Small growers and spraying contractors treat plots that are too steep, wet or broken up for a tractor, and now walk them with a knapsack sprayer. They need a crop-spraying quadcopter drone that one or two people can take out of a van, fill, fly and rinse in the field. They buy it from farm dealers and repair it themselves with hand tools, so parts that break in a hard landing must be replaceable singly.

Drop size must be adjustable from the ground without changing parts, because herbicide and fungicide need different drops. No liquid may drip when spraying stops. The drone works outdoors, in wet crops and mud, with farm chemicals, and is hosed down afterwards.

It must use the battery that these buyers already own and charge: 44.4 V, 16 Ah, 228 × 160 × 94 mm, 4.3 kg. The pack is changed in the field without tools.

The maker is a light-engineering workshop. It cannot make carbon-fibre parts, and its moulds for hollow plastic ware can neither hold metal inserts nor form threads.

| Target or limit | Value |
|---|---|
| Yearly volume | 400 |
| Liquid carried | 10 litres (10 kg) |
| Mass, empty, with battery | at most 20 kg |
| Hover with a full tank | at least 10 minutes |
| Time to spray a full tank | at most 3 minutes |
| Width treated in one pass | at least 3 m |
| Size in flight, over the turning blades | at most 1,900 × 1,900 mm |
| Size stowed | at most 700 × 700 mm, 750 mm high |
| Ground slope on which it stands full | 20 degrees |

## Design

**Lift from a fixed battery**

The battery is given, so I start there. It holds 44.4 V × 16 Ah = 710 Wh. I estimate 16 kg empty and 26 kg at take-off. Since I have no carbon fibre, the frame will be aluminium and could bring the empty mass to about 17.4 kg, so I size hover at (17.4 + 10) × 9.81 / 4 = 67 N per rotor. For control in gusts I want twice that, 135 N per rotor.

The flight size allows propellers of up to about 910 mm. Hover power falls as diameter grows, but torque rises with it. At 810 mm I expect 3,600 W in hover, so ten minutes take 600 Wh, or 84% of the pack. At 700 mm the same flight would need 3,600 × 810 / 700 = 4,170 W and 98% of the pack. At 910 mm, full thrust would need 4.7 × 910 / 810 = 5.3 N·m, more than the 5 N·m peak of the motor I have in mind. So it is 810 mm, with motors 630 mm from the centre. Neighbouring rotors stand 891 mm apart, which leaves 81 mm between tips.

The motor is a bought frameless outrunner kit of 120 rpm per volt, driving the propeller directly. Hover takes 2.3 N·m at 3,100 rpm against 3 N·m rated; full thrust takes 4.7 N·m at 4,400 rpm, against a peak of 5 N·m. Those 6% rest on estimates, so a thrust test must confirm them, or the motor must grow. The bell turns on a 12 mm stainless shaft in two 12 × 24 × 6 bearings. The blades are moulded in glass-filled PBT, which stays stiff when wet, and swing on 10 mm pins so that they fold. I estimate a pull of 3.2 kN per blade at full speed, still to be tested. On a 9 mm thick eye that is 3,200 / (10 × 9) = 36 MPa. The peak beside the hole, with creep and fatigue, must be worked out before release.

**A load that drains away**

Ten of the 26 to 27 kg leave within minutes. With tank and battery end to end, and balanced when full, the balance would move by some 60 mm as the tank empties. I stack them instead: tank in the middle, battery on its flat top, centre body above. The pack slides in from the rear and is held by two hook-and-loop belts and a band round the rear legs, so no tool is needed.

The tank is rotationally moulded in HDPE with a 3 mm wall. As the mould cannot hold inserts, its pins leave 14 blind pockets into which inserts are pressed hot, and the wall stays closed behind them. The filler neck and outlet are turned and spin welded on. Moulded sizes stray by about 1%, so whatever is screwed to the tank has 6.5 mm holes under washers.

Four legs of 16 × 1.5 mm 7075 tube run from the centre body past the tank, which is clamped to them, down to the skids. The skids are 600 mm apart and 510 mm long over their foam sleeves. Tapping screws hold the tubes in die-cast and moulded tees, so a bent skid, rung or brace can be changed with a hex key. The legs are also bonded at the top, so a leg is changed together with its socket. An arm tube likewise takes its hinge fitting with it, and so does an inner arm. All three miss the brief's single replacement: screws alone must hold them, or the buyers be asked whether pairs will do.

**An arm that folds with a hose in it**

The spread drone is 1.7 m square and must stow in 700 mm, so the arms fold. Folding them down is common, but my atomizers hang 293 mm below the arm axis. With hinges 303 mm from the centre, all four would swing to within 10 mm of the middle and collide. I fold sideways about a vertical pin, through 135 degrees, which lays each arm along one side of the body.

At full thrust the joint sees 135 N × 327 mm = 44 N·m. A latch beside the pin would let play through: 0.1 mm across a 40 mm joint is 0.8 mm at the rotor. I use two flat faces drawn together by a threaded sleeve, M42 × 1.5, which works as a union nut. The pin has 0.1 mm of play, so the faces take the load.

The outer arm is a 30 × 1.5 mm tube in 7075. Stress at the mouth of the hinge fitting is 135 × 279 / 912 = 41 MPa, before the notches at its screw and hose holes, whose fatigue has to be worked out. The hose decides the bore. It passes the hinge 19.2 mm from the pin, and 135 degrees of fold take up 45 mm of it. That length comes from a heat-set coil in the tube, 26.6 mm across in a 27 mm bore.

The inner arm is die cast, as are the motor pods, at 1,600 of each a year. It is bolted between two routed 7075 plates, 2 mm thick and 40 mm apart. They take its root moment as a pull and a push: 135 N × 509 mm / 42 mm = 1.6 kN each. Four upright walls tie the plates together.

**Drops, dose and dripping**

Pressure nozzles on a boom are simpler, but there drop size changes with the nozzle, or with pressure and so with flow. Spinning discs let speed set the drops while the pump sets the dose. I hang one 50 mm outboard of each rotor, in the downwash. That puts them 962 mm apart, and the wash must spread the spray to 3 m. Each hangs on two rods joined by a rubber hose, which gives way when it strikes something.

A bought diaphragm pump delivers 5 l/min at up to 3.5 bar. A 1.5 mm orifice at each atomizer takes about 1.2 bar at full flow. Tilting the drone by 20 degrees shifts the head between front and rear by only 0.03 bar, so at full flow the dose hardly changes. Check valves that open at 0.35 bar shut off the tank when the pump stops, as its own head is under 0.02 bar. The few millilitres in the hose below each valve may still drip, which is to be tested; if they do, the valves must move to the atomizers' inlets.

The disc motors set a limit. At 1.25 l/min each, an 86 mm disc flings 0.021 kg/s, and the rated 0.03 N·m holds about 7,400 rpm. The motors can reach 20,000 rpm, but only with the flow cut to about 0.46 l/min per disc. The orifices then take just 1.2 × (0.46 / 1.25)² = 0.16 bar, and the same tilt shifts the dose between front and rear by about a tenth. To empty the tank in 3 minutes at 20,000 rpm, each disc must fling 0.83 l/min, so its motor must be rated for 0.03 × 0.83 / 0.46 = 0.054 N·m, with the disc's air drag on top. It will be heavier and draw more, and as the present motor fills its housing, that must grow too.

**Current and wiring**

Hover draws 81 A and full thrust about 220 A for seconds. The brief doesn't say whether the pack's protection allows that, so the buyers have to be asked; if not, thrust must be limited. The main connector is rated at 160 A, and 250 A for 30 s; it is also the isolator. A heavy-copper board between the plates feeds the four rotor controllers, the atomizers and the pump. It lifts out through a hatch in the upper plate. Controllers, avionics, pump, bearings and push-in hose fittings are bought.

**Building it**

The two side frames are screwed up first and joined by braces. The centre body is bolted on, then the tank with pump and battery tray is clamped between the legs. Hinges, tubes, pods and atomizers follow, then avionics, cables and hoses, and the formed ASA canopy. Blades and battery come last, after a check of motor directions. For service the canopy comes off with four screws, and the strainer comes out with the tank's outlet elbow.

**Against the brief**

- Volume, 400: not shown until the workshop's hours are added up; casting dies and injection moulds serve parts needed in four or more, apart from the filler cap; tank and canopy have simple tools of their own, and the rest needs little tooling.
- Liquid, 10 litres: summing slices of the tank gives about 11; to be confirmed by filling.
- Empty mass: 16 kg estimated, perhaps 17.4 kg; both under 20 kg, to be weighed.
- Hover: 10 minutes on 84% of the pack by calculation; to be tested. A pack worn below that falls short, so a wear limit must be set.
- Spraying time: met for coarse drops, 2 minutes at 5 l/min with the discs near 7,400 rpm; missed for the finest drops, which take over 5 minutes a tank.
- Width of 3 m: to be tested.
- Size in flight: met, 1,701 mm square.
- Stowed: met, 632 × 601 mm and 661 mm high.
- Slope: met for tipping. Even with all the mass at arm height, it tips fore and aft only at about atan(255 / 540) = 25 degrees. Whether the foam sleeves grip on wet ground is to be tested.
- Farm chemicals: not shown. The wetted aluminium, which copper fungicides pit through worn anodising, and the O-rings must be soaked in them, and changed for other materials if they suffer.
- Single replacement: missed for legs, arm tubes and inner arms, which are bonded to their fittings.

Some weak spots remain. Keeping the hinge faces shut at full thrust asks for about 44 N·m / 20 mm = 2.2 kN, while 10 N·m on the greased sleeve gives some 1.8 kN. The sleeve then carries the rest by stretching, and this joint needs a fatigue test. To stay pressed all over, even a full ring face of 40 × 20 mm needs 44,000 × 8 × 40 / (40² + 20²) = 7.0 kN, so a torque spanner must give the sleeve at least 10 × 7.0 / 1.8 = 39 N·m; the face is cut away at the pin, and whether that asks for more has to be checked. As the flutes are only 1 mm deep, the sleeve also has four notches, 2 mm deep, and each drone comes with a hook spanner on a torque handle. At 39 N·m the hook presses with 39,000 / 22 = 1.8 kN on 8 mm² of a notch's side. That is some 220 MPa, close to what 6061 bears, so the sleeve is made of 7075. No sensor confirms that a sleeve is tight, and only a hand or strap holds a folded arm. A loose sleeve can bring the drone down, so each must get a catch against turning back, which still lets it slide off the joint for folding, and a switch that bars arming until it has caught. A caught sleeve can still be slack, so only the torque spanner tells that it is tight. Losing one rotor loses the drone, which is why the rotor circuits have no fuses. How far people must stay away has to be worked out before release. The radio disarms the motors; there is no stop button. The tank clamps dent the legs if tightened beyond 2 N·m. The canopy is open round the arms and the battery lead, so hosing down has to be tested. As a jet will get in, the board is coated once everything is soldered to it, with the sockets masked. That leaves their contacts bare, so the plugs and avionics near it must be of sealed kinds, which cost more. Such plugs are bulkier, and whether they pass the hatch, which clears the board by only some 4 mm, has to be checked.

**Open points**

The model that follows doesn't have these changes yet:

- The sleeve's final torque, its catch and its switch: no release without them, since an arm could fold in flight.
- Sealed plugs and avionics, and the board's coating: no release without them either.
- Stronger disc motors in larger housings: flight tests can start without them, sales can't.
- Legs, arm tubes and inner arms held by screws alone, unless the buyers accept pairs: flight tests can start without this, sales can't.

design.py (build123d, millimetres) builds the pieces and their assembly, and ends with product, the parts list, where each made piece names the folder of its shop programs. Its other words: bodies: what moves as one, the first standing still; joins: how the copies of a body hold; joints: a tree, each at 0 in the pose drawn; stops: copies that meet at the end of a range; couples: gears, screws, belts and cables; cables: drawn only; order: each copy with the way it comes from, and how far; show: about six seconds of the product at work; carries: the load of its use; yearly: how many are made in a year; spec: the ratings, loads, sizes and flows of such a product; drives: what moves each axis; tools: tool points with their payload; balances: it walks, flies, swims or balances. Part 1 of 4:

FILE: design.py
"""Ten-litre crop-spraying quadcopter with four centrifugal atomizers. The nose, with the filler, points to -x."""
import functools
import math

from build123d import *


# Layout
ARM_Z = 540
ARM_ANGLES = (225, 315, 45, 135)  # front left, rear left, rear right, front right
ROTOR_ANGLES = (55, 136, -2, 29)
CLOCKWISE = (True, False, True, False)
ROOT_R, HINGE_R, MOTOR_R, ATOMIZER_R = 146, 303, 630, 680
BOND, MOULDED_BOND, RAW_BOND = 0.1, 0.25, 0.35  # play of a bonded joint: machined, moulded, and moulded in a tube's raw bore
RUBBER_GRIP = 0.5  # rubber is so much smaller than the tube that it grips, or larger than the bore that it plugs
EDGE = 0.5  # lead-in chamfer
CLEAR = {3: 3.4, 4: 4.5}
PITCH = {3: 0.5, 4: 0.7, 5: 0.8}

# Centre body
PLATE_T = 2
ROOT_W, ROOT_H = 56, 40
PLATE_Z, DECK_Z = ARM_Z - ROOT_H / 2 - PLATE_T, ARM_Z + ROOT_H / 2
PLATE_SIZE, DECK_SIZE, PLATE_CORNER = (125, 74), (122, 76), 8  # half width, half length of a flat
ROOT_BOLTS = [(x, y) for x in (108, 134) for y in (-30.5, 30.5)]  # along and across an arm
SPACERS = [(x, y) for x in (-115, 115) for y in (-22, 22)]
SPACER_D = 6
OVAL_WAY, ROUND_WAY = (52, 18), 16  # holes for the grommets of cables and hoses
SENSOR_WAY, PUMP_WAY, AERIAL_WAY = (18, 110), (18, -110), (-110, 0)  # in the lower plate
HOSE_Z, HOSE_CLIP_Y = PLATE_Z - 7, 15  # the hoses run under the lower plate, clear of the board's bay
HATCH_WAY_X = 44
OPENING, HATCH_SIZE = (60, 26), (70, 32)  # the board comes out through the deck
HATCH_SCREWS = [(a * x, b * y) for x, y in ((65, 20), (20, 65)) for a in (-1, 1) for b in (-1, 1)]
CLINCH_HOLE = 4.2
WALL_R, WALL_L = 96, 96  # shear walls between the arm roots
TENON_X, TENON_W, TENON_PLAY, TENON_RELIEF = 33, 16, 0.2, 3.4
MORTISE = (TENON_W - 0.8, PLATE_T + TENON_PLAY)  # between the centres of its round ends, and wide
MORTISES = [Rot(0, 0, a) * Pos(x, WALL_R) for a in (0, 90, 180, 270) for x in (-TENON_X, TENON_X)]
BLOCK_W, BLOCK_H, BLOCK_X, BLOCK_Y, BLOCK_HOLES = 20, 10, 115, 46, [(4.5, -6), (4.5, 6)]
BOARD_SIZE, BOARD_T, BOARD_LIFT = (56, 24), 2, 10
BOARD_HOLES = [(46, 16), (-16, 46), (-46, -16), (16, -46)]
BOARD_Z = PLATE_Z + PLATE_T + BOARD_LIFT
BOARD_EDGE = sum(BOARD_SIZE) / math.sqrt(2)  # to the flats that face the arms
MOTOR_PLUG_Y, ATOMIZER_PLUG_Y = -8, 11
PLUGS = {"MR30": (22, 12, 5.2, 3.5), "XT60": (26, 15.6, 8.2, 7.2), "QS9": (42, 29, 14, 14.5)}  # mated length, width, height, pole spacing
PLUG_OVERHANG = 8
PLUG_PINS = {"MR30": (3, 1.8, 11.5), "XT60": (2, 2.7, 14)}  # pins, their holes, their distance from the board's edge
BATTERY_LEAD_D, INLET_X, INLET_Y, INLET_HOLE = 6.5, 44, {"+": 4, "-": -8.5}, 4.5  # the 8 AWG leads from the main connector are soldered through the board
# The board's sockets: size, the way that it faces, the distance to that edge, the place along it
BOARD_PLUGS = [*[("XT60", a, BOARD_EDGE, MOTOR_PLUG_Y) for a in ARM_ANGLES], *[("MR30", a, BOARD_EDGE, ATOMIZER_PLUG_Y) for a in ARM_ANGLES],
               ("MR30", 270, BOARD_SIZE[0], 0), ("MR30", 90, BOARD_SIZE[0], 0)]

# Canopy
CANOPY_Z, CANOPY_SIZE, CANOPY_H, CANOPY_WALL = 515, (130, 77), 65, 1.5
CANOPY_DRAFT, CANOPY_CORNER, CANOPY_ROUND = 3, 10, 7
SPINE_H, SPINE_ROUND = 71, 9
SPINE = [(68, 64), (112, 88), (126, 74)]  # one quarter of the raised band
LIP_OUT, LIP_H = 1.5, 4
BEAD_X, BEAD_R, BEAD_OUT = 53, 5, 1.6
NOTCH_W, NOTCH_H = ROOT_W + 2, 46
LEAD_NOTCH = (26, 26)  # for the battery lead
CANOPY_SCREW_Z = 10
CAMERA_Z, CAMERA_SCREWS, CAMERA = 40, 26, (16, 86, 36)
TAIL_LAMP_Z, TAIL_LAMP_Y, TAIL_LAMP_W = 40, -30, 22
CAMERA_WAY, TAIL_LAMP_WAY = 8, 6
SEAL_T, SEAL_SET = 1.5, 1.25  # rubber washers and foam tape take up the formed wall's thickness: free and pressed on
FOAM_T, FOAM_SET = 2, 1.4  # the camera's gasket, free and screwed down
LEAD_SLOT = (12, 10, 52)  # open to the arm's notch, so that the canopy lifts off the satellite receiver's lead: across the corner face, width, height
LOOP_PLUG = (8, 24)  # in the leads of camera and status lamp, whose slack lets the canopy rise until a finger reaches them
PAD_T = 2
# Avionics on hatch and deck: x, y, length, width, height
FLIGHT_UNIT, POWER_UNIT, RADIO_UNIT, HUB_UNIT = (0, 0, 54, 39, 15), (-91, 24, 38, 32, 12), (-91, -20, 38, 36, 12), (91, 0, 38, 56, 13)
MAST_R, MAST_D, MAST_Z, MAST_L = 153, 6, 563, 89
COLLAR_X, COLLAR_WALL, COLLAR_BOSS, COLLAR_TOP = (3, 14), 2.5, 11, 34
DOME_D, DOME_H, DOME_SEAT, DOME_RING, MAST_TIE_Z = 50, 13, 4, 33, 577
WHIP_AT, WHIP_DIP, WHIP_D, WHIP_L = (5, -12, -30), 28, 7, 72

# Inner arm: x from the canopy's corner face, width, height, corner radius
ROOT_IN, ROOT_DRAFT = -46, 1.5
FLARE = [(0, ROOT_W, ROOT_H, 5), (18, 48, 38.5, 8), (38, 40.5, 36.5, 12), (60, 36, 35, 15), (82, 34, 34, 16)]
FLARE_ROOM = [(0, 50.2, 34.8, 3), (18, 43.2, 33.4, 6), (38, 35.8, 31.8, 10), (60, 30.8, 29.8, 13), (82, 25.8, 25.8, 12.5)]
ROOT_MOUTH = (52.2, 36.8, 3)
SPIGOT_L, SPIGOT_BORE, SPIGOT_FILLET = 45, (25.4, 24.2), 1.2
LUG_D, LUG_DRAFT, LUG_CORE, LUG_RIB = 10, 1.1, (4.3, 2.8), 3  # the bolt holes are cored from both sides, and drilled out; a rib between the lugs takes the gate
HOSE_ENTRY_R, HOSE_ENTRY_D = 121, 22  # the hose comes up through the lower plate and the arm's floor
TUBE_D, TUBE_WALL = 30, 1.5
SOCKET_BORE = TUBE_D + BOND
SPIGOT_D = SOCKET_BORE - MOULDED_BOND

# Folding joint; z runs outward from the joint face. The sleeve is a union nut: its lip bears behind the inner fitting's flange, and its thread draws the outer fitting onto that
FITTING_D, FITTING_IN, FITTING_OUT = 35, -75, 48
FITTING_BORE, BELL_MOUTH = 18, (20, 3)  # the bore opens toward the joint face, so that hose and leads meet no square edge
INNER_BAND, OUTER_BAND, BAND_W = 36, 37, 10  # the beads that carry the screws
FLANGE_D, FLANGE_L = 40, 8
INNER_FLOOR, OUTER_FLOOR = FITTING_IN + SPIGOT_L, 12
PIVOT_X, KNUCKLE_R, KNUCKLE_ROOT, TONGUE, TONGUE_PLAY = 14, 5, 4.2, 10, 0.1
FORK_X, FORK_DEPTH, FORK_ROUND, PIN_SEAT_D = 3, 8, 4.2, 11
PIN_D, PIN_L, PIN_PRESS, PIN_PLAY = 4, 18, 0.02, 0.1  # the play lets the joint faces take the sleeve's pull
FOLD = 135
LOCK_D, LOCK_PITCH, LOCK_FROM = 42, 1.5, 9  # M42 x 1.5 on the outer fitting; the sleeve is home when it hides the last turn
LOCK_RING_Z, LOCK_RING_W, LOCK_RING_D, LIP_BORE = -13.3, 2.8, 33, 36.5  # the lip squeezes the greased O-ring by an eighth
INNER_SCREW_Z, OUTER_SCREW_Z, FITTING_SCREWS, SCREW_WAY = -69, 42, (45, 135, 225, 315), 3.2
SLEEVE_D, SLEEVE_FROM, SLEEVE_TO = 46, -14, 19
LOCK_TRAVEL = SLEEVE_FROM - INNER_SCREW_Z - 2.85  # back to the heads of the root screws
FLUTES, FLUTE_D, FLUTE_DEPTH, FLUTE_TO = 12, 8, 1, 6
SPANNER_NOTCHES, SPANNER_NOTCH = 4, (2, 6, 5)  # depth, width, length; they replace the ends of every third flute, and take a hook spanner
TUBE_FROM = HINGE_R + OUTER_FLOOR
TUBE_EXIT_R, TUBE_EXIT_D = 512, 16  # where the hose and the atomizer cable leave

# Motor pod; z from the arm's axis
POD_R, POD_WALL, POD_TOP, POD_BOTTOM, POD_DECK = 47, 3, 20, -21, 3
POD_SPLIT, POD_DRAFT, POD_CORE_DRAFT, POD_FILLET = -0.5, 1.2, 1.5, 0.7
POD_NOSE, POD_NECK = [(30, 29), (52, 11)], [(-30, 30), (-52, 20)]  # half outlines
POD_NECK_X = POD_NECK[1][0]
CRADLE_D, CRADLE_END = 36, -86
EAR_X, EAR_Y, EAR_D, EAR_T = (-80, -70), 19, 10, 7  # the screws pull close beside the tube, and are tightened crosswise to 1 N m
CAP_FROM, CAP_GAP = -54, 0.5
CAP_EAR_T, CAP_CORE = 9.5, (3.2, 4.2)  # tall ears lead the screws' pull into the shell; their holes are cored, and drilled out
DOWEL_X, DOWEL, DOWEL_PLAY, DOWEL_BOSS = -66, (4, 8), 0.05, 9  # it stands in the tube's wall, keeps the pod on and sets the rotor's axis upright
LID_BOSSES, LID_BOSS_D, LID_T = [(x, side * y) for x, y in ((-29, 29), (33, 25)) for side in (-1, 1)], 7.5, 2
VENTS, VENT_W, VENT_Y = (-13, -6, 1), 3, 41
LAMP_W, LAMP_H, LAMP_X = 8, 28, 46
POD_WIRE_D, PHASE_X, PHASE_D = 22, 33, 14
ESC_X, ESC_W, ESC_H = (-26, 38), 38, 14
TUBE_L = MOTOR_R + POD_NECK_X - 0.5 - TUBE_FROM

# Motor; z from the top of the pod
STATOR_D, STATOR_BORE, STATOR_Z, STATOR_H, STATOR_SLOTS, MAGNETS = 81, 48, 4, 20, 36, 40
BELL_D, BELL_BORE, BELL_FROM, BELL_RIM, BELL_TOP, BELL_WEB = 89, 86, 2, 26, 31, 3
BELL_HUB_D, BELL_GAP, BELL_NOTCHES, BELL_NOTCH_W = 34, 0.5, 12, 8
BELL_INSIDE = STATOR_D + 2 * BELL_GAP  # the cap's rim runs clear of the stator's teeth
BEARING_BORE, BEARING_D, BEARING_W, BEARING_RING = 12, 24, 6, 15.8  # 6901
PILOT_D, PILOT_PLAY, PILOT_H, BASE_D, BASE_TOP = 30, 0.05, 2, 54, 23
BASE_BOLT_R, BASE_HOLE_D = 19, 7
SHAFT_SEAT, SHAFT_HEAD_D, SHAFT_HEAD_H, SHAFT_PRESS = 13, 16, 2, 0.04
BEARING_SEAT = BEARING_D - 0.01  # M7
THRUST_WASHER = (15, 5.3, 1.2)
SHAFT_END = -PILOT_H + 0.2
BEARING_GAP = BASE_TOP + PILOT_H - 2 * BEARING_W

# Propeller; z from the top of the bell
PROP_R, BLADE_PIVOT = 405, 36
BLADE_BOSS, BLADE_WEB, BLADE_NECK, BLADE_DRAFT = 33, 6.5, 14, 1  # the root is sized for 3.2 kN in glass-filled plastic
BLADE_HUB, BLADE_T = 17, 9  # a raised eye spreads the pin's load, and runs between the washers
BLADE_HEEL = 15.8  # a flat that keeps the gate's stub clear of the holder
HOLDER_W, HOLDER_T, HOLDER_D = 24, 6, 34
HOLDER_SCREWS = [(x, y) for x in (-8, 8) for y in (-8, 8)]
POST_X, POST_W, POST_ROUND = (14, BLADE_PIVOT - BLADE_BOSS / 2 - 0.3), 18, 2
PIVOT_D, PIVOT_PRESS, PIVOT_HEAD, BLADE_PLAY = 10, 0.03, 12, 0.25  # the pin is pressed into the holder up to its sunk head
STRAP_T, STRAP_W, STRAP_SLOT, STRAP_HOLE, STRAP_PLAY = 4, 20, (44, 7), 8, 0.08  # the strap sits on the pins' spigots, and carries half of the blades' pull
BLADE_WASHER = (20, 10.5, 1)
WAVE_WASHER, WAVE_GAP, WAVES = (16, 10.2, 0.2), 0.8, 3  # 1.23 high when free, it takes up the stack's scatter, and brakes the blade with 30 N
PIVOT_L, PIVOT_TAP = BLADE_T + 2 * BLADE_WASHER[2] + WAVE_GAP, 11.5
POST_H, HOLDER_PLAY, BLADE_SWING = 9.6, 0.1, 92
# x from the pivot, leading edge, trailing edge, thickness, angle of pitch, thickness of the edges, which fade out of the root
BLADE = [(12, 16, -16, 6.3, 0, 5.6), (32, 17, -19, 6.2, 7, 3), (55, 21, -28, 5.8, 16, 1.2), (85, 26, -38, 5.2, 18, 1), (125, 25, -36, 4.8, 15, 1),
         (185, 21, -30, 4.1, 11.5, 1), (250, 17, -25, 3.3, 9, 1), (315, 13, -19, 2.5, 7.5, 1), (PROP_R - BLADE_PIVOT, 8, -11, 1.8, 6.5, 1)]
BLADE_SECTIONS = 25
AEROFOIL = [(0.04, 0.42), (0.14, 0.82), (0.32, 1), (0.55, 0.86), (0.8, 0.46)]  # share of the chord, share of the thickness

# Atomizer
MOUNT_D, MOUNT_T, MOUNT_POST_R, MOUNT_POST_H, MOUNT_EAR_D = 47, 3, 19, 15, 11
MOUNT_Z = ARM_Z + POD_BOTTOM - LID_T - MOUNT_T
MOUNT_POSTS = [(MOUNT_POST_R * math.cos(math.radians(a)), MOUNT_POST_R * math.sin(math.radians(a))) for a in (60, 180, 300)]
MOUNT_EARS = [(x + MOTOR_R - ATOMIZER_R, y) for x, y in LID_BOSSES if x > 0]
DRIVER_D = 43
CARRIER_Z, CARRIER_BOSS, CARRIER_H = MOUNT_Z - MOUNT_POST_H, 18, 8
ROD_D, ROD_BORE, ROD_L, ROD_THREAD, ROD_PITCH, ROD_THREAD_L = 14, 8, 92, 12, 1, 7.5
ROD_GROOVES, ROD_GROOVE = (68, 78), (1.2, 2)  # the hose bites into them
COUPLING_D, COUPLING_L, COUPLING_Z = 18, 84, 347
COUPLING_WALL = (COUPLING_D - ROD_D + RUBBER_GRIP) / 2
HOUSING_Z, HOUSING_D, HOUSING_CONE, HOUSING_H, HOUSING_NECK, HOUSING_SEAM = 252, 44, 24, 38, 17, 17
HOUSING_BORE, HOUSING_ROOM, HOUSING_SPIGOT, HOUSING_SPIGOT_H, HOUSING_GROOVE = 28.5, 27, 42, 4, (40.5, 1.4, 1.3)
PASSAGE_R, PASSAGE_D, PASSAGE_SEAT = 17.5, 3, (5.2, 0.75)
HOUSING_SCREWS = [(PASSAGE_R * math.cos(math.radians(a)), PASSAGE_R * math.sin(math.radians(a))) for a in (60, 180, 300)]
NIPPLE_ANGLES, TIE_ANGLES = (20, -80, 150, -160), (95, -130, 165, -170)
NIPPLE_D, NIPPLE_BORE, NIPPLE_SEAT, NIPPLE_L = 6, 2.5, 26, 26
NIPPLE_THREAD, NIPPLE_PITCH, NIPPLE_SHANK, NIPPLE_RELIEF = 5, 0.5, 7, (4.2, 1.5)  # screwed in with sealant
ORIFICE_D, ORIFICE_L = 1.5, 5  # it meters each branch, so that the aircraft's tilt hardly shifts the dose
BARB_D, BARB_ROOT, BARB_L, HOSE_GRIP = 5, 4.4, 5, 9  # for 6 x 4 hose
DISTRIBUTOR_D, DISTRIBUTOR_T = 47, 4
DISC_FLANGE, SHAFT_WAY, FLANGE_RECESS = (10, 2.5, 5.4), 7, (11, 2)  # across, thick, neck: the disc seats on the flange, and that on the bearing's inner ring
SPINNER_D, SPINNER_L, SPINNER_SHAFT, SPINNER_SCREWS = 28, 25, 4, [(0, -9.5), (0, 9.5)]
DISC_Z, DISC_D, DISC_FLAT, DISC_H, DISC_T = 247, 86, 70, 8, 4
TROUGH_D, TROUGH_DEPTH, UNDERCUT_D, UNDERCUT_H, DISC_HUB_D = 39, 2.4, 43, 1.5, 14
DISC_HOLES, DISC_HOLE_R, DISC_HOLE_D = 12, 20, 2.5
DISC_GROOVES, GROOVE_R, GROOVE_W, GROOVE_DEPTH = 24, (23.5, 32), 2, 0.8
DRIVE_PIN, DRIVE_SLOT = (1.5, 10), (12, 1.6, 1.9)  # the slot shuts the pin in, and is deeper than it, so that the pin carries torque only

# Landing gear
LEG_D, LEG_WALL, SKID_WALL, SKID_Z, SKID_L = 16, 1.5, 2, 16, 504
LEG_TOP, LEG_FOOT = Vector(55.7, 115, PLATE_Z), Vector(65.5, 300, SKID_Z)
LEG_UP = (LEG_TOP - LEG_FOOT).normalized()
LEG_LEAN = math.degrees(math.acos(LEG_UP.Z))
RUNG_Z, BRACE_X, CLAMP_Z = 79, 43, 363
TEE_D, TEE_L, TEE_FLOOR, TEE_REACH, TEE_PORT, TEE_SCREW, TEE_DRAFT = 20, 21, 10.5, 31, 12, 22, 1.2
RUN_D, SKID_TEE_D, SKID_TEE_CORE = 20.5, 21, (14.4, 15.6)
COLLAR_SHOULDER, RUNG_SPIGOT_L, RUNG_SPIGOT_BORE = 10.5, 18, 8
SOCKET_D, SOCKET_L, SOCKET_FLOOR, SOCKET_T, SOCKET_EAR_D, SOCKET_SCREW = 19.6, 38, 12, 5, 11, 29
SOCKET_HOLES = [(0, -17), (17.4, 2.3), (-17.4, 2.3)]
SOCKET_SLOT = 4.4  # a socket stands 3 degrees to the left or right on its leg, by corner; a slot across its outer wall takes the leg's screw either way
LEG_L = (LEG_TOP - LEG_FOOT).length - SOCKET_FLOOR - TEE_FLOOR
TAPPING_PILOT, TAPPING_CLEAR = 2.3, 3.2
FOOT_D, FOOT_L, PLUG_T = 32, 112, 3
FOOT_WALL = (FOOT_D - LEG_D + RUBBER_GRIP) / 2
CLAMP_D, CLAMP_T, CLAMP_EAR, CLAMP_TOP, CLAMP_SLIT, CLAMP_SCREW = 22, 12, 21, 7, 3, 15  # the screw is tightened to 2 N m, and the slit stays open

# Tank: each face is a point and its outward direction, mirrored to both sides
TANK_WALL, TANK_ROUND, TANK_BLEND, SHELF_Z, SUMP_Z = 3, 18, 14, 400, 240
# Knurled inserts are pressed hot into blind pockets, over which the wall closes
# By thread: diameter, length in the tank, diameter and height of the head
INSERTS, INSERT_FLOOR, POCKET_SPARE, POCKET_FILLET = {4: (7, 9, 12, 3), 5: (8, 14, 12, 1)}, 1.5, 1, 1.5
FLOAT_D, WASHERS = 6.5, {4: (12, 4.3, 1.6), 5: (10, 5.3, 1)}  # what is screwed to the tank has wide holes under washers, since the moulding's sizes stray by 1%
INSERT_HEAD, CLAMP_HEAD = INSERTS[4][3], INSERTS[5][3]  # the tray stands on its inserts' heads and on two pads, and the belts pass under it
FLANK_OUT = Vector(0, LEG_UP.Z, -LEG_UP.Y).normalized()
PUMP_WALL = Plane((135, 0, 287), x_dir=(0, 1, 0), z_dir=(0.95, 0, -0.31))
NECK_PLANE = Plane((-213, 0, 412), x_dir=(0, 1, 0), z_dir=(-0.14, 0, 1))
TANK_BODY = [((0, 0, SHELF_Z), (0, 0, 1)), (LEG_TOP - FLANK_OUT * (CLAMP_D / 2 + CLAMP_HEAD), FLANK_OUT), ((0, 164, 345), (0, 0.77, -0.64)),
             ((0, 114, 286), (0, 0.5, -1)), ((0, 0, SUMP_Z), (0, 0, -1)), ((66, 0, SUMP_Z), (-0.22, 0, -1)), ((-150, 0, 400), (-1, 0, -0.06)),
             ((164, 0, 400), (1, 0, -0.2)), (PUMP_WALL.origin, PUMP_WALL.z_dir), ((86, 165, 0), (0.75, 0.66, 0)), ((-120, 165, 0), (-0.8, 0.6, 0))]
TANK_NOSE = [((0, 0, 421), (0, 0, 1)), (NECK_PLANE.origin, NECK_PLANE.z_dir), ((-115, 0, 400), (1, 0, 0.15)), ((-213, 64, 400), (-0.58, 0.81, 0)),
             ((0, 116, 400), (0, 1, 0.8)), ((-254, 40, 400), (-0.87, 0.5, 0)), ((-268, 0, 400), (-1, 0, -0.1)), ((-254, 0, 363), (-0.55, 0, -0.83)),
             ((0, 0, 305), (0, 0, -1)), ((-185, 62, 335), (-0.6, 0.55, -0.58))]
NECK_D, NECK_H, NECK_PITCH, NECK_BORE, NECK_SPIGOT, NECK_BOSS, NECK_ROUND = 80, 17, 3, 50, 56, 5, 3.5  # M80 x 3, cut on a turned neck that is welded on
BOSS_D, NECK_LIP = NECK_D - NECK_PITCH - 1, 3  # the lip is narrow, so that a hand squeezes the gasket
LID_D, LID_H, LID_WALL, LID_RIBS, LID_RIB_D, LID_RIB_IN, VENT_D = 86, 20, 2.5, 20, 7, 2, 8
GASKET_T, GASKET_SET, GASKET_W = 3, 2, 7  # closed-cell foam, free and screwed down
OUTLET_X, OUTLET_D, OUTLET_FLANGE, OUTLET_L, OUTLET_THREAD, OUTLET_PITCH = 85, 16, (26, 3), 24, 10, 1
FOOT_T = 3  # of the pump and the level sensor
PUMP_SCREWS, PUMP_AXIS, PUMP_PORT = [(x, y) for x in (-31, 31) for y in (-16, 24)], 24, -46
TRAY_X, TRAY_W, TRAY_T, TRAY_TAB = (-104, 122), 176, 3, (-2, 60, 204)
TRAY_SCREWS = [(x, y) for x in (-24, 20) for y in (-94, 94)]
TRAY_VENTS = [(x, y) for x in (-64, -46, -28, 28, 46) for y in (-38, 38)]
TRAY_VENT = (54, 8)
TRAY_Z = SHELF_Z + INSERT_HEAD
TRAY_TOP, BATTERY_PAD, BATTERY_PAD_Y, TRAY_FEET_X = TRAY_Z + TRAY_T, (160, 24, INSERT_HEAD), 60, (-86, 66)  # two pads lie under the battery, and two across under the tray
BATTERY, BATTERY_X, BATTERY_Z = (228, 160, 94), 9, TRAY_TOP + BATTERY_PAD[2]
BELTS_X, BELT_W, BELT_T, BELT_SLOT = (0, 93), 22, 1.5, (26, 4)
MAIN_PLUG_AT, CHARGE_PLUG_AT, METER_AT = (179, -70, 352), (173, -86, 236), (70, -60, 206)
Y_PIECES, Y_L, Y_SPREAD = [(0, 385), (-12, 462), (12, 462)], 38, 6  # x, z of their inlets, in the plane of the right legs
KEEPER_Z, KEEPER_W = (412, 445), 16  # the band behind the battery
HOSE_D, MAIN_HOSE_D, TIE_Z, TIE_W, LEG_TIE_Z = 6, 8, 388, 2.5, 441
TIE_REACH = (COUPLING_D + HOSE_D) / 2 + 0.3
# What hangs on the cables and hoses of each arm: along it, across it and height; a valve also dips
CABLE_SIDES, COUPLING_AT = (1, -1, -1, 1), (596, 16, 500)
VALVE_PLACES = [((616, -4, 438), 30), ((604, 4, 463), 32), ((612, 4, 450), 32), ((612, -4, 450), 32)]
MAIN_UNION_AT = (19, 0, 200)
LEVEL_SEAT, LEVEL_SENSOR = Plane((40, 56, 257), x_dir=(1, 0, 0), z_dir=(0, 0.5, -1)), (20, 31, 8)  # low on the right flank
LEVEL_SCREWS = [(-17.5, 0), (17.5, 0)]
UP = (Align.CENTER, Align.CENTER, Align.MIN)
DOWN = (Align.CENTER, Align.CENTER, Align.MAX)


def tan(degrees):
    return math.tan(math.radians(degrees))


def polar(r, degrees):
    return r * math.cos(math.radians(degrees)), r * math.sin(math.radians(degrees))


def quarters(points):
    """The outline of which these points are the first quarter, from the y axis round to the x axis."""
    half = [*points, *[(x, -y) for x, y in points[::-1]]]
    return [*half, *[(-x, y) for x, y in half[::-1]]][::-1]


def octagon(size, corner, inset=0, z=0):
    half, flat = size[0] - inset, size[1] - inset * tan(22.5)
    with BuildSketch(Plane.XY.offset(z)) as shape:
        Polygon(*quarters([(flat, half), (half, flat)]), align=None)
        if corner:
            fillet(shape.vertices(), corner - inset)
    return shape.sketch


def half_section(outside, inside=()):
    """The section of a turned piece from its (diameter, z) outside and inside, both listed from the bottom up."""
    inside = inside or [(0, outside[0][1]), (0, outside[-1][1])]
    with BuildSketch(Plane.XZ) as shape:
        Polygon(*[(d / 2, z) for d, z in [*outside, *inside[::-1]]], align=None)
    return shape.sketch


def plain(d, low, high, edge=EDGE):
    """A diameter with both edges broken; a negative edge opens the mouths of a bore."""
    return [(d - 2 * edge, low), (d, low + abs(edge)), (d, high - abs(edge)), (d - 2 * edge, high)]


def drill(at, along, d, depth, point=False):
    """Takes a hole out of the part that is being built; a blind one ends in the drill's point."""
    with Locations(Plane(at, z_dir=along)):
        Cylinder(d / 2, depth, align=UP, mode=Mode.SUBTRACT)
    if point:
        with Locations(Plane(at, z_dir=along).offset(depth)):
            Cone(d / 2, 0, d / 2 / tan(59), align=UP, mode=Mode.SUBTRACT)


def lead_in(at, along, d):
    """Chamfers the mouth of a hole."""
    with Locations(Plane(at, z_dir=along)):
        Cone(d / 2 + EDGE, d / 2, EDGE, align=UP, mode=Mode.SUBTRACT)


def sunk(thread):
    """The countersink for a screw's head."""
    return round(2.24 * thread + 0.1, 1)


def countersink(at, along, thread):
    with Locations(Plane(at, z_dir=along)):
        Cone(sunk(thread) / 2, 0, sunk(thread) / 2, align=UP, mode=Mode.SUBTRACT)


def leg_point(z, sx=1, sy=1):
    p = LEG_FOOT + LEG_UP * ((z - LEG_FOOT.Z) / LEG_UP.Z)
    return Vector(sx * p.X, sy * p.Y, p.Z)


def leg_up(sx, sy):
    return Vector(sx * LEG_UP.X, sy * LEG_UP.Y, LEG_UP.Z)


CORNERS = [(-1, -1), (1, -1), (1, 1), (-1, 1)]  # in the order of the arms
RUNG = leg_point(RUNG_Z)
RUNG_L, BRACE_L = 2 * (RUNG.X - COLLAR_SHOULDER), 2 * (RUNG.Y - TEE_FLOOR)
# A leg socket's flange: level, with y pointing the way that the leg leans
FLANGES = [Plane(leg_point(PLATE_Z, sx, sy), x_dir=Vector(-sy * LEG_UP.Y, sx * LEG_UP.X, 0), z_dir=(0, 0, 1)).location for sx, sy in CORNERS]
SOCKET_BOLTS = [(f * Pos(-sx * sy * SOCKET_HOLES[1][0], SOCKET_HOLES[1][1])).position for f, (sx, sy) in zip(FLANGES, CORNERS)]
ARMS = [Rot(0, 0, a) for a in ARM_ANGLES]
FLOOR_WAYS = [SENSOR_WAY, PUMP_WAY, AERIAL_WAY, *[polar(HOSE_ENTRY_R, a) for a in ARM_ANGLES]]
FRAME_BOLTS = [(arm * Pos(x, y)).position for arm in ARMS for x, y in ROOT_BOLTS]
BLOCKS = [Rot(0, 0, a) * Pos(BLOCK_X, y, PLATE_Z + PLATE_T) for a in (0, 180) for y in (-BLOCK_Y, BLOCK_Y)]
BLOCK_SCREWS = [(block * Pos(*p)).position for block in BLOCKS for p in BLOCK_HOLES]
# A tank clamp: z up the leg, y away from the tank
CLAMPS = [Plane(leg_point(CLAMP_Z, sx, sy), x_dir=Vector(0, sy * FLANK_OUT.Y, FLANK_OUT.Z).cross(leg_up(sx, sy)), z_dir=leg_up(sx, sy)).location for sx, sy in CORNERS]
CLAMP_SEATS = [c * Pos(-CLAMP_SCREW, -CLAMP_D / 2 - CLAMP_HEAD, 0) * Rot(-90, 0, 0) for c in CLAMPS]
INSERT_SEATS = {4: [*[PUMP_WALL.location * Pos(*p) for p in PUMP_SCREWS], *[Pos(*p, SHELF_Z) for p in TRAY_SCREWS], *[LEVEL_SEAT.location * Pos(*p) for p in LEVEL_SCREWS]],
                5: CLAMP_SEATS}


def canopy_face(angle, across, z, inset=0):
    """A place on one of the canopy's sloping walls, in the canopy's coordinates; its z points out of the wall."""
    reach = CANOPY_SIZE[0] if angle % 90 == 0 else sum(CANOPY_SIZE) / math.sqrt(2)
    return Rot(0, 0, angle) * Pos(reach - z * tan(CANOPY_DRAFT), across, z) * Rot(0, 90 - CANOPY_DRAFT, 0) * Pos(0, 0, -inset)


def way(place, local=(0, 0, 1)):
    """A direction of a place, in the coordinates that the place stands in."""
    return (place * Pos(*local)).position - place.position


CANOPY_SCREWS = [canopy_face(a, y, CANOPY_SCREW_Z) for a in (0, 180) for y in (-BLOCK_Y, BLOCK_Y)]
CAMERA_SEAT, TAIL_LAMP_SEAT = canopy_face(180, 0, CAMERA_Z), canopy_face(0, TAIL_LAMP_Y, TAIL_LAMP_Z)
CANOPY_HOLES = [*[(s, CLEAR[4]) for s in CANOPY_SCREWS], *[(CAMERA_SEAT * Pos(0, y), CLEAR[3]) for y in (-CAMERA_SCREWS, CAMERA_SCREWS)],
                (CAMERA_SEAT, CAMERA_WAY), (TAIL_LAMP_SEAT, TAIL_LAMP_WAY)]
BLOCK_L = CANOPY_SCREWS[0].position.X - CANOPY_WALL - BLOCK_X


# ---------------------------------------------------------------- centre body
def make_lower_plate():
    with BuildPart() as plate:
        extrude(octagon(PLATE_SIZE, PLATE_CORNER), PLATE_T)
        with BuildSketch():
            with Locations(*FLOOR_WAYS):
                Circle(ROUND_WAY / 2)
            with Locations(*MORTISES):
                SlotCenterToCenter(*MORTISE)
            with Locations(*[(p.X, p.Y) for p in FRAME_BOLTS + SOCKET_BOLTS]):
                Circle(CLEAR[4] / 2)
            with Locations(*SPACERS, *BOARD_HOLES, *[(p.X, p.Y) for p in BLOCK_SCREWS]):
                Circle(CLEAR[3] / 2)
        extrude(amount=PLATE_T, mode=Mode.SUBTRACT)
    return plate.part


def make_deck():
    with BuildPart() as deck:
        extrude(octagon(DECK_SIZE, PLATE_CORNER), PLATE_T)
        extrude(octagon(OPENING, PLATE_CORNER), PLATE_T, mode=Mode.SUBTRACT)
        with BuildSketch():
            with Locations(*MORTISES):
                SlotCenterToCenter(*MORTISE)
            with Locations(*FRAME_BOLTS):
                Circle(CLEAR[4] / 2)
            with Locations(*SPACERS):
                Circle(CLEAR[3] / 2)
            with Locations(*HATCH_SCREWS):
                Circle(CLINCH_HOLE / 2)
        extrude(amount=PLATE_T, mode=Mode.SUBTRACT)
    return deck.part


def make_hatch():
    with BuildPart() as hatch:
        extrude(octagon(HATCH_SIZE, PLATE_CORNER), PLATE_T)
        with BuildSketch():
            with GridLocations(2 * HATCH_WAY_X, 1, 2, 1):
                SlotOverall(*OVAL_WAY, rotation=90)
            with Locations(*HATCH_SCREWS):
                Circle(CLEAR[3] / 2)
        extrude(amount=PLATE_T, mode=Mode.SUBTRACT)
    return hatch.part


def make_side_wall():
    with BuildPart() as wall:
        with BuildSketch():
            Rectangle(WALL_L, ROOT_H)
            with GridLocations(2 * TENON_X, 1, 2, 1):
                Rectangle(TENON_W, ROOT_H + 2 * PLATE_T - 0.4)
                with GridLocations(TENON_W + TENON_RELIEF, ROOT_H, 2, 2):  # the cutter runs out beside each tenon
                    Circle(TENON_RELIEF / 2, mode=Mode.SUBTRACT)
            SlotOverall(*OVAL_WAY, mode=Mode.SUBTRACT)
        extrude(amount=PLATE_T)
    return wall.part


BLOCK_FACE = Pos(BLOCK_L, 0, BLOCK_H / 2) * Rot(0, 90 - CANOPY_DRAFT, 0)
BLOCK_THREAD = BLOCK_FACE * Pos(CANOPY_WALL * tan(CANOPY_DRAFT), 0)  # in line with the canopy's hole


def make_canopy_block():
    with BuildPart() as block:
        Box(BLOCK_L + 2, BLOCK_W, BLOCK_H, align=(Align.MIN, Align.CENTER, Align.MIN))
        split(bisect_by=Plane(BLOCK_FACE), keep=Keep.BOTTOM)
        for x, y in BLOCK_HOLES:
            drill((x, y, 0), (0, 0, 1), 3, BLOCK_H)
        drill((BLOCK_THREAD * Pos(0, 0, 1)).position, -way(BLOCK_FACE), 3, BLOCK_L + 3)
    return block.part


def make_distribution_board():
    with BuildPart() as board:
        extrude(octagon(BOARD_SIZE, 0), BOARD_T)
        with Locations(*BOARD_HOLES):
            Hole(1.6)
        with Locations(*[(INLET_X, y) for y in INLET_Y.values()]):
            Hole(INLET_HOLE / 2)
        for size, angle, edge, across in BOARD_PLUGS:
            pins, d, inward = PLUG_PINS[size]
            with Locations(Rot(0, 0, angle) * Pos(edge - inward, across)):
                with GridLocations(1, PLUGS[size][3], 1, pins):
                    Hole(d / 2)
    return board.part


@functools.cache
def canopy_body(inset, below=0):
    """The canopy as a solid, with its faces moved in by inset, and carried on downward by below."""
    slope = tan(CANOPY_DRAFT)
    with BuildPart() as spine:
        with BuildSketch(Plane.XY.offset(CANOPY_H - 15)) as band:
            Polygon(*quarters(SPINE), align=None)
            fillet(band.vertices(), CANOPY_CORNER + 2)
            if inset:
                offset(amount=-inset)
        extrude(amount=SPINE_H - CANOPY_H + 15 - inset, taper=CANOPY_DRAFT)
        fillet(spine.faces().sort_by(Axis.Z)[-1].edges(), SPINE_ROUND - inset)
    with BuildPart() as lip:
        extrude(octagon(CANOPY_SIZE, CANOPY_CORNER, inset - LIP_OUT - below * slope, -below), LIP_H + below - inset / 2, taper=CANOPY_DRAFT)
        extrude(lip.faces().sort_by(Axis.Z)[-1], 2 * LIP_OUT, taper=45)
    with BuildPart() as body:
        extrude(octagon(CANOPY_SIZE, CANOPY_CORNER, inset), CANOPY_H - inset, taper=CANOPY_DRAFT)
        fillet(body.faces().sort_by(Axis.Z)[-1].edges(), CANOPY_ROUND - inset)
        add(spine.part)
        add(lip.part)
        length = CANOPY_H - CANOPY_ROUND - 2
        with Locations(*[canopy_face(a, x, 2, BEAD_R - BEAD_OUT + 0.3) * Rot(0, -90, 0) for a in (90, 270) for x in (-BEAD_X, BEAD_X)]):
            Cylinder(BEAD_R - inset, length, align=UP)
            with Locations((0, 0, length)):
                Cone(BEAD_R - inset, 1 - inset / 2, 4, align=UP)
    return body.part


def make_canopy():
    with BuildPart() as canopy:
        add(canopy_body(0))
        add(canopy_body(CANOPY_WALL, 1), mode=Mode.SUBTRACT)
        with PolarLocations(ROOT_R, 4, 45):
            Box(20, NOTCH_W, NOTCH_H, align=UP, mode=Mode.SUBTRACT)
        with Locations((CANOPY_SIZE[0], 0, 0)):
            Box(20, *LEAD_NOTCH, align=UP, mode=Mode.SUBTRACT)
        with Locations(ARMS[0] * Pos(ROOT_R, LEAD_SLOT[0])):
            Box(20, *LEAD_SLOT[1:], align=UP, mode=Mode.SUBTRACT)
        for seat, d in CANOPY_HOLES:
            drill((seat * Pos(0, 0, 1)).position, -way(seat), d, CANOPY_WALL + 2)
    return canopy.part


def arm_section(x, width, height, corner, draft=0):
    """A rounded section across the inner arm, whose sides lean in from its middle by the mould's draft."""
    w, h = width / 2, height / 2
    with BuildSketch(Plane.YZ.offset(x)) as shape:
        if draft:
            lean = h * tan(draft)
            Polygon((w, 0), (w - lean, h), (lean - w, h), (-w, 0), (lean - w, -h), (w - lean, -h), align=None)
            fillet([v for v in shape.vertices() if abs(v.Y) > 1], corner)
        else:
            RectangleRounded(width, height, corner)
    return shape.sketch.face()


@functools.cache
def inner_arm_room():
    """What the mould's long core forms."""
    with BuildPart() as room:
        loft([arm_section(ROOT_IN, *ROOT_MOUTH), arm_section(*FLARE_ROOM[0])])
        loft([arm_section(*row) for row in FLARE_ROOM])
        with Locations(Plane.YZ.offset(FLARE[-1][0])):
            Cone(SPIGOT_BORE[0] / 2, SPIGOT_BORE[1] / 2, SPIGOT_L, align=UP)
    return room.part


ARM_SCREW_X = HINGE_R + INNER_SCREW_Z - ROOT_R


def lug_cores():
    """The die's pins, which meet in the middle of each bolt hole."""
    with BuildPart() as pins:
        with Locations(*[(x - ROOT_R, y) for x, y in ROOT_BOLTS]):
            Cone(LUG_CORE[1] / 2, LUG_CORE[0] / 2, ROOT_H / 2, align=UP)
            Cone(LUG_CORE[0] / 2, LUG_CORE[1] / 2, ROOT_H / 2, align=DOWN)
    return pins.part


def make_inner_arm(drilled=True):
    with BuildPart() as arm:
        loft([arm_section(*row, ROOT_DRAFT) for row in FLARE])
        extrude(arm_section(*FLARE[0], ROOT_DRAFT), -ROOT_IN, dir=(-1, 0, 0))
        with Locations(Plane.YZ.offset(FLARE[-1][0])):
            Cylinder(SPIGOT_D / 2, SPIGOT_L - EDGE, align=UP)
            with Locations((0, 0, SPIGOT_L - EDGE)):
                Cone(SPIGOT_D / 2, SPIGOT_D / 2 - EDGE, EDGE, align=UP)
        fillet([edge for edge in arm.edges().filter_by(GeomType.CIRCLE) if abs(edge.radius - SPIGOT_D / 2) < 0.01 and abs(edge.arc_center.X - FLARE[-1][0]) < 0.01], SPIGOT_FILLET)
        with BuildSketch():  # lugs for the through bolts
            with Locations(*[(x - ROOT_R, 0) for x, y in ROOT_BOLTS if y > 0]):
                SlotCenterToCenter(2 * ROOT_BOLTS[1][1], LUG_D, rotation=90)
        extrude(amount=ROOT_H / 2, both=True, taper=LUG_DRAFT)
        with Locations((HOSE_ENTRY_R - ROOT_R, 0)):
            Box(ROOT_BOLTS[2][0] - ROOT_BOLTS[0][0] - 2, 2 * ROOT_BOLTS[1][1] + LUG_D, LUG_RIB)
        add(inner_arm_room(), mode=Mode.SUBTRACT)
        add(lug_cores(), mode=Mode.SUBTRACT)
        if drilled:
            with Locations(*[(x - ROOT_R, y) for x, y in ROOT_BOLTS]):
                Hole(CLEAR[4] / 2)
            drill((HOSE_ENTRY_R - ROOT_R, 0, 0), (0, 0, -1), HOSE_ENTRY_D, ROOT_H)
            for angle in FITTING_SCREWS:
                drill((ARM_SCREW_X, 0, 0), (0, *polar(1, angle)), SCREW_WAY, TUBE_D)
    return arm.part


WHIP_SEAT = Pos(*WHIP_AT) * Rot(0, 90 + WHIP_DIP, 0)


def make_mast_collar():
    with BuildPart() as collar:
        x, width, height, corner = FLARE[0]
        extrude(arm_section(COLLAR_X[0], width + 2 * COLLAR_WALL - 2, height + 2 * COLLAR_WALL, corner + COLLAR_WALL), COLLAR_X[1] - COLLAR_X[0], dir=(1, 0, 0))
        with Locations((MAST_R - ROOT_R + 1, 0, ROOT_H / 2)):
            Box(COLLAR_BOSS - 1, COLLAR_BOSS, COLLAR_TOP - ROOT_H / 2, align=UP)
        with Locations((sum(COLLAR_X) / 2, WHIP_AT[1], -ROOT_H / 2)):
            Box(COLLAR_BOSS, COLLAR_BOSS + 1, 22, align=DOWN)
        loft([arm_section(x, w + 0.3, h + 0.3, r + 0.15, ROOT_DRAFT) for x, w, h, r in FLARE], mode=Mode.SUBTRACT)
        drill((MAST_R - ROOT_R + 1, 0, MAST_Z - ARM_Z), (0, 0, 1), MAST_D + 0.2, 20)
        drill((WHIP_SEAT * Pos(0, 0, -12)).position, way(WHIP_SEAT), WHIP_D + 0.2, 30)
    return collar.part


def tube(d, wall, length):
    with BuildPart() as piece:
        with BuildSketch():
            Circle(d / 2)
            Circle(d / 2 - wall, mode=Mode.SUBTRACT)
        extrude(amount=length)
    return piece.part


def make_damping_pad():
    with BuildPart() as pad:
        with BuildSketch():
            RectangleRounded(FLIGHT_UNIT[2] - 4, FLIGHT_UNIT[3] - 4, 3)
        extrude(amount=PAD_T)
    return pad.part


def make_camera_gasket():
    with BuildPart() as gasket:
        with BuildSketch():
            RectangleRounded(CAMERA[2] - 2, CAMERA[1] - 2, 11)
            Circle(CAMERA_WAY / 2, mode=Mode.SUBTRACT)
            with GridLocations(1, 2 * CAMERA_SCREWS, 1, 2):
                Circle(CLEAR[3] / 2, mode=Mode.SUBTRACT)
        extrude(amount=FOAM_T)
    return gasket.part


def make_lamp_gasket():
    with BuildPart() as gasket:
        with BuildSketch():
            RectangleRounded(TAIL_LAMP_W - 2, TAIL_LAMP_W - 2, 3)
            Circle(TAIL_LAMP_WAY / 2, mode=Mode.SUBTRACT)
        extrude(amount=SEAL_T)
    return gasket.part


def make_mast():
    with BuildPart() as mast:
        Cylinder(MAST_D / 2, MAST_L, align=UP)
    return mast.part


# ---------------------------------------------------------------- folding joint
KNUCKLE_END, LOCK_CORE = KNUCKLE_R + 1, LOCK_D - LOCK_PITCH
INNER_OUT = [*plain(INNER_BAND, FITTING_IN, FITTING_IN + BAND_W + EDGE), (FITTING_D, SLEEVE_FROM - 2), (INNER_BAND, SLEEVE_FROM - 1), (INNER_BAND, LOCK_RING_Z), (LOCK_RING_D, LOCK_RING_Z),
             (LOCK_RING_D, LOCK_RING_Z + LOCK_RING_W), (INNER_BAND, LOCK_RING_Z + LOCK_RING_W), (INNER_BAND, -FLANGE_L), (FLANGE_D, -FLANGE_L), (FLANGE_D, KNUCKLE_END)]
INNER_IN = [(SOCKET_BORE + 2, FITTING_IN), (SOCKET_BORE, FITTING_IN + 1), (SOCKET_BORE, INNER_FLOOR), (SPIGOT_BORE[0], INNER_FLOOR), (SPIGOT_BORE[0], -20), (FITTING_BORE, -12),
            (FITTING_BORE, -BELL_MOUTH[1]), (BELL_MOUTH[0], 0), (BELL_MOUTH[0], KNUCKLE_END)]
OUTER_OUT = [(FLANGE_D, -KNUCKLE_END), (FLANGE_D, LOCK_FROM - 1), (LOCK_D, LOCK_FROM), (LOCK_D, SLEEVE_TO), (FITTING_D, SLEEVE_TO + 3.5),
             *plain(OUTER_BAND, FITTING_OUT - BAND_W - 1, FITTING_OUT, 1)]
OUTER_IN = [(BELL_MOUTH[0], -KNUCKLE_END), (BELL_MOUTH[0], 0), (FITTING_BORE, BELL_MOUTH[1]), (FITTING_BORE, OUTER_FLOOR - BELL_MOUTH[1]), (BELL_MOUTH[0] + 2, OUTER_FLOOR),
            (SOCKET_BORE, OUTER_FLOOR), (SOCKET_BORE, FITTING_OUT - EDGE), (SOCKET_BORE + 1, FITTING_OUT)]
SLEEVE_THREAD = (LOCK_FROM - LOCK_PITCH, SLEEVE_TO)
SLEEVE_OUT = [(SLEEVE_D - 3, SLEEVE_FROM), (SLEEVE_D, SLEEVE_FROM + 1.5), (SLEEVE_D, SLEEVE_TO - EDGE), (SLEEVE_D - 1, SLEEVE_TO)]
SLEEVE_IN = [(LIP_BORE, SLEEVE_FROM), (LIP_BORE, -FLANGE_L - 1), (LIP_BORE + 1, -FLANGE_L), (LOCK_CORE, -FLANGE_L), (LOCK_CORE, SLEEVE_THREAD[0]), (LOCK_D, SLEEVE_THREAD[0]), (LOCK_D, SLEEVE_TO)]


def knuckle_outline(side):
    """A fitting seen along the pin: joint face, knuckle, and the bevel that stops the fold. side is -1 for the inner one."""
    bevel = (180 - FOLD) / 2
    with BuildSketch(Plane.XZ) as shape:
        Polygon((-30, 0), (PIVOT_X, 0), (PIVOT_X + 90 * tan(bevel), side * 90), (-30, side * 90), align=None)
        with Locations((PIVOT_X, 0)):
            Circle(KNUCKLE_R)
        fillet([v for v in shape.vertices() if math.hypot(v.X - PIVOT_X, v.Y) < KNUCKLE_R + 1], KNUCKLE_ROOT)
    return shape.sketch

def make_inner_fitting():
    with BuildPart() as fitting:
        revolve(half_section(INNER_OUT, INNER_IN), Axis.Z)
        extrude(knuckle_outline(-1), FLANGE_D, both=True, mode=Mode.INTERSECT)
        with BuildSketch(Plane.XY.offset(-FORK_DEPTH)):  # the fork
            with Locations((FORK_X + 15, 0)):
                RectangleRounded(30, TONGUE + TONGUE_PLAY, FORK_ROUND)
        extrude(amount=20, mode=Mode.SUBTRACT)
        for side in (-1, 1):
            drill((PIVOT_X, side * PIN_L / 2, 0), (0, side, 0), PIN_SEAT_D, FLANGE_D)
        drill((PIVOT_X, -FLANGE_D, 0), (0, 1, 0), PIN_D - PIN_PRESS, 2 * FLANGE_D)
        for angle in FITTING_SCREWS:
            drill((0, 0, INNER_SCREW_Z), (*polar(1, angle), 0), 3, FITTING_D)
    return fitting.part


def make_outer_fitting():
    with BuildPart() as fitting:
        revolve(half_section(OUTER_OUT, OUTER_IN), Axis.Z)
        extrude(knuckle_outline(1), FLANGE_D, both=True, mode=Mode.INTERSECT)
        with BuildSketch(Plane.XY.offset(FORK_DEPTH)):  # room for the fork's ears leaves the tongue
            with Locations(*[(FORK_X + 15, side * (TONGUE / 2 + 15)) for side in (-1, 1)]):
                RectangleRounded(30, 30, FORK_ROUND)
        extrude(amount=-20, mode=Mode.SUBTRACT)
        drill((PIVOT_X, -FLANGE_D, 0), (0, 1, 0), PIN_D + PIN_PLAY, 2 * FLANGE_D)
        for angle in FITTING_SCREWS:
            drill((0, 0, OUTER_SCREW_Z), (*polar(1, angle), 0), 3, FITTING_D)
    return fitting.part


FLUTE_R = SLEEVE_D / 2 + FLUTE_D / 2 - FLUTE_DEPTH


def make_lock_sleeve():
    with BuildPart() as sleeve:
        revolve(half_section(SLEEVE_OUT, SLEEVE_IN), Axis.Z)
        with BuildSketch(Plane.XY.offset(SLEEVE_FROM)):
            with PolarLocations(FLUTE_R, FLUTES):
                Circle(FLUTE_D / 2)
        extrude(amount=FLUTE_TO - SLEEVE_FROM, mode=Mode.SUBTRACT)
        with BuildSketch(Plane.XY.offset(SLEEVE_FROM)):
            with PolarLocations(SLEEVE_D / 2, SPANNER_NOTCHES):
                Rectangle(2 * SPANNER_NOTCH[0], SPANNER_NOTCH[1])
        extrude(amount=SPANNER_NOTCH[2], mode=Mode.SUBTRACT)
    return sleeve.part


def make_arm_tube():
    with BuildPart() as arm:
        add(tube(TUBE_D, TUBE_WALL, TUBE_L))
        for angle in FITTING_SCREWS:
            drill((0, 0, OUTER_SCREW_Z - OUTER_FLOOR), (*polar(1, angle), 0), SCREW_WAY, TUBE_D)
        drill((0, 0, TUBE_EXIT_R - TUBE_FROM), (0, -1, 0), TUBE_EXIT_D, TUBE_D)
        drill((0, 0, MOTOR_R + DOWEL_X - TUBE_FROM), (0, -1, 0), DOWEL[0] + DOWEL_PLAY, TUBE_D)
    return arm.part


# ---------------------------------------------------------------- motor pod
def pod_outline(inset, z):
    with BuildSketch(Plane.XY.offset(z)) as shape:
        Circle(POD_R - inset)
        for (x0, y0), (x1, y1) in (POD_NOSE, POD_NECK):
            tip = x1 - math.copysign(inset, x1)
            Polygon((x0, 1.2 * inset - y0), (tip, inset / 2 - y1), (tip, y1 - inset / 2), (x0, y0 - 1.2 * inset), align=None)
        fillet(shape.vertices(), 3)
    return shape.sketch


def ears(z, gap_y):
    with BuildSketch(Plane.XY.offset(z)) as shape:
        with Locations((sum(EAR_X) / 2, 0)):
            RectangleRounded(EAR_X[1] - EAR_X[0] + EAR_D, 2 * gap_y + EAR_D, EAR_D / 2 - 0.5)
    return shape.sketch


@functools.cache
def cradle_room():
    """The tube's bed; its end leans with the wall above it."""
    with BuildPart() as room:
        with Locations(Plane.YZ.offset(POD_NECK_X + 2)):
            Cylinder(TUBE_D / 2, 100, align=DOWN)
        split(bisect_by=Plane((POD_NECK_X - 0.02, 0, POD_SPLIT), z_dir=(-1, 0, tan(POD_DRAFT))))
    return room.part


@functools.cache
def pod_casting(stock=0):
    """The pod as cast; stock lies on the motor's seat and on the rim."""
    with BuildPart() as cradle:
        with Locations(Plane.YZ.offset(POD_NECK_X + 2)):
            Cylinder(CRADLE_D / 2, POD_NECK_X + 2 - CRADLE_END, align=DOWN)
        split(bisect_by=Plane.XY.offset(POD_SPLIT), keep=Keep.BOTTOM)
        split(bisect_by=Plane((CRADLE_END, 0, POD_SPLIT), z_dir=(1, 0, tan(2))))
        extrude(ears(POD_SPLIT, EAR_Y), -EAR_T, taper=3)
        with Locations((DOWEL_X, 0, POD_BOTTOM)):
            Cone(DOWEL_BOSS / 2, DOWEL_BOSS / 2 + 0.5, DOWEL[1], align=UP)
        add(cradle_room(), mode=Mode.SUBTRACT)
    low, high = POD_BOTTOM - stock, POD_TOP - POD_DECK
    with BuildPart() as room:
        with BuildSketch(Plane.XY.offset(low - 1)) as mouth:
            add(pod_outline(POD_WALL, 0))
            with Locations(*[Pos(x, y) * Rot(0, 0, math.degrees(math.atan2(y, x))) * Pos(LID_BOSS_D / 2, 0) for x, y in LID_BOSSES]):
                SlotCenterToCenter(LID_BOSS_D, LID_BOSS_D, mode=Mode.SUBTRACT)
            fillet([v for v in mouth.vertices() if abs(math.hypot(v.X, v.Y) - POD_R + POD_WALL) < 0.01 and any(math.hypot(v.X - x, v.Y - y) < LID_BOSS_D for x, y in LID_BOSSES)], 2)
        extrude(amount=high - low + 1)
        draft([face for face in room.faces() if abs(face.normal_at().Z) < 0.5], Plane.XY.offset(POD_BOTTOM), POD_CORE_DRAFT)
        fillet(room.faces().sort_by(Axis.Z)[-1].edges(), POD_FILLET)
    with BuildPart() as pod:
        extrude(pod_outline(0, POD_SPLIT), POD_TOP + stock - POD_SPLIT, taper=POD_DRAFT)
        extrude(pod_outline(0, POD_SPLIT), low - POD_SPLIT, taper=POD_DRAFT)
        add(cradle.part)
        add(room.part, mode=Mode.SUBTRACT)
    return pod.part


BASE_BOLTS = [polar(BASE_BOLT_R, a) for a in (45, 135, 225, 315)]
EAR_HOLES = [(x, y) for x in EAR_X for y in (-EAR_Y, EAR_Y)]
LID_TAP = 11


def make_motor_pod():
    with BuildPart() as pod:
        add(pod_casting())
        top = (0, 0, -1)
        drill((0, 0, POD_TOP), top, PILOT_D + PILOT_PLAY, POD_DECK)
        drill((PHASE_X, 0, POD_TOP), top, PHASE_D, POD_DECK)
        for x, y in BASE_BOLTS:
            drill((x, y, POD_TOP), top, CLEAR[4], POD_DECK)
        for x, y in EAR_HOLES:
            drill((x, y, POD_SPLIT), top, 4, EAR_T)
        for x, y in LID_BOSSES:
            drill((x, y, POD_BOTTOM), (0, 0, 1), 3, LID_TAP)
        drill((POD_NECK_X - 2, 0, 0), (1, 0, 0), POD_WIRE_D, 8)
        drill((DOWEL_X, 0, 0), top, DOWEL[0] - PIN_PRESS, TUBE_D)
        with Locations(*[(0, side * (VENT_Y + 5), z) for z in VENTS for side in (-1, 1)]):
            Box(70, 10, VENT_W, mode=Mode.SUBTRACT)
        with Locations((LAMP_X + 4, 0, POD_BOTTOM)):
            Box(10, LAMP_W, LAMP_H, align=UP, mode=Mode.SUBTRACT)
    return pod.part


def make_pod_clamp(drilled=True):
    with BuildPart() as cap:
        with Locations(Plane.YZ.offset(CAP_FROM)):
            Cylinder(CRADLE_D / 2, CAP_FROM - CRADLE_END, align=DOWN)
        split(bisect_by=Plane.XY.offset(CAP_GAP))
        split(bisect_by=Plane((CRADLE_END, 0, CAP_GAP), z_dir=(1, 0, -tan(2))))
        split(bisect_by=Plane((CAP_FROM, 0, CAP_GAP), z_dir=(-1, 0, -tan(2))))
        extrude(ears(CAP_GAP, EAR_Y), CAP_EAR_T, taper=3)
        fillet([e for e in cap.edges(Select.NEW) if e.center().Z > CAP_GAP + 1], POD_FILLET)
        drill((CRADLE_END - 1, 0, 0), (1, 0, 0), TUBE_D, 40)
        with Locations(*[(x, y, CAP_GAP) for x, y in EAR_HOLES]):
            Cone(CAP_CORE[0] / 2, CAP_CORE[1] / 2, CAP_EAR_T, align=UP, mode=Mode.SUBTRACT)
        if drilled:
            for x, y in EAR_HOLES:
                drill((x, y, CAP_GAP), (0, 0, 1), CLEAR[4], CAP_EAR_T)
    return cap.part


LID_DRAINS = [(-36, 0), (0, 32), (0, -32)]


def make_pod_lid():
    with BuildPart() as lid:
        extrude(pod_outline(0.5, 0), LID_T)
        with Locations(*LID_BOSSES):
            Hole(CLEAR[3] / 2)
        with Locations(*LID_DRAINS):
            Hole(2.5)
    return lid.part


# ---------------------------------------------------------------- motor
BASE_OUT = [(PILOT_D - 1, -PILOT_H), (PILOT_D, EDGE - PILOT_H), (PILOT_D, 0), (BASE_D, 0), (BASE_D, STATOR_Z), (STATOR_BORE - 0.05, STATOR_Z),
            (STATOR_BORE - 0.05, BASE_TOP - EDGE), (STATOR_BORE - 1.05, BASE_TOP)]
BASE_IN = [(BEARING_D + 0.6, -PILOT_H), (BEARING_SEAT, 0.3 - PILOT_H), (BEARING_SEAT, BEARING_W - PILOT_H), (BEARING_D - 3, BEARING_W - PILOT_H), (BEARING_D - 3, BASE_TOP - BEARING_W),
           (BEARING_SEAT, BASE_TOP - BEARING_W), (BEARING_SEAT, BASE_TOP - 0.3), (BEARING_D + 0.6, BASE_TOP)]
BASE_HOLES = [polar(BASE_BOLT_R, a + b) for a in (0, 90, 180, 270) for b in (-15, 15)]
BASE_TAP = 12
BELL_SPIGOT = STATOR_Z + STATOR_H
BELL_OUT = [(BEARING_RING - 0.4, BASE_TOP), (BEARING_RING - 0.4, BELL_SPIGOT), (BELL_BORE - 0.65, BELL_SPIGOT), (BELL_BORE - 0.05, BELL_SPIGOT + 0.3), (BELL_BORE - 0.05, BELL_RIM),
            (BELL_D, BELL_RIM), (BELL_D, BELL_TOP - 1), (BELL_D - 2, BELL_TOP)]
BELL_IN = [(SHAFT_SEAT, BASE_TOP), (SHAFT_SEAT, BELL_TOP - 0.3), (SHAFT_SEAT + 0.6, BELL_TOP)]
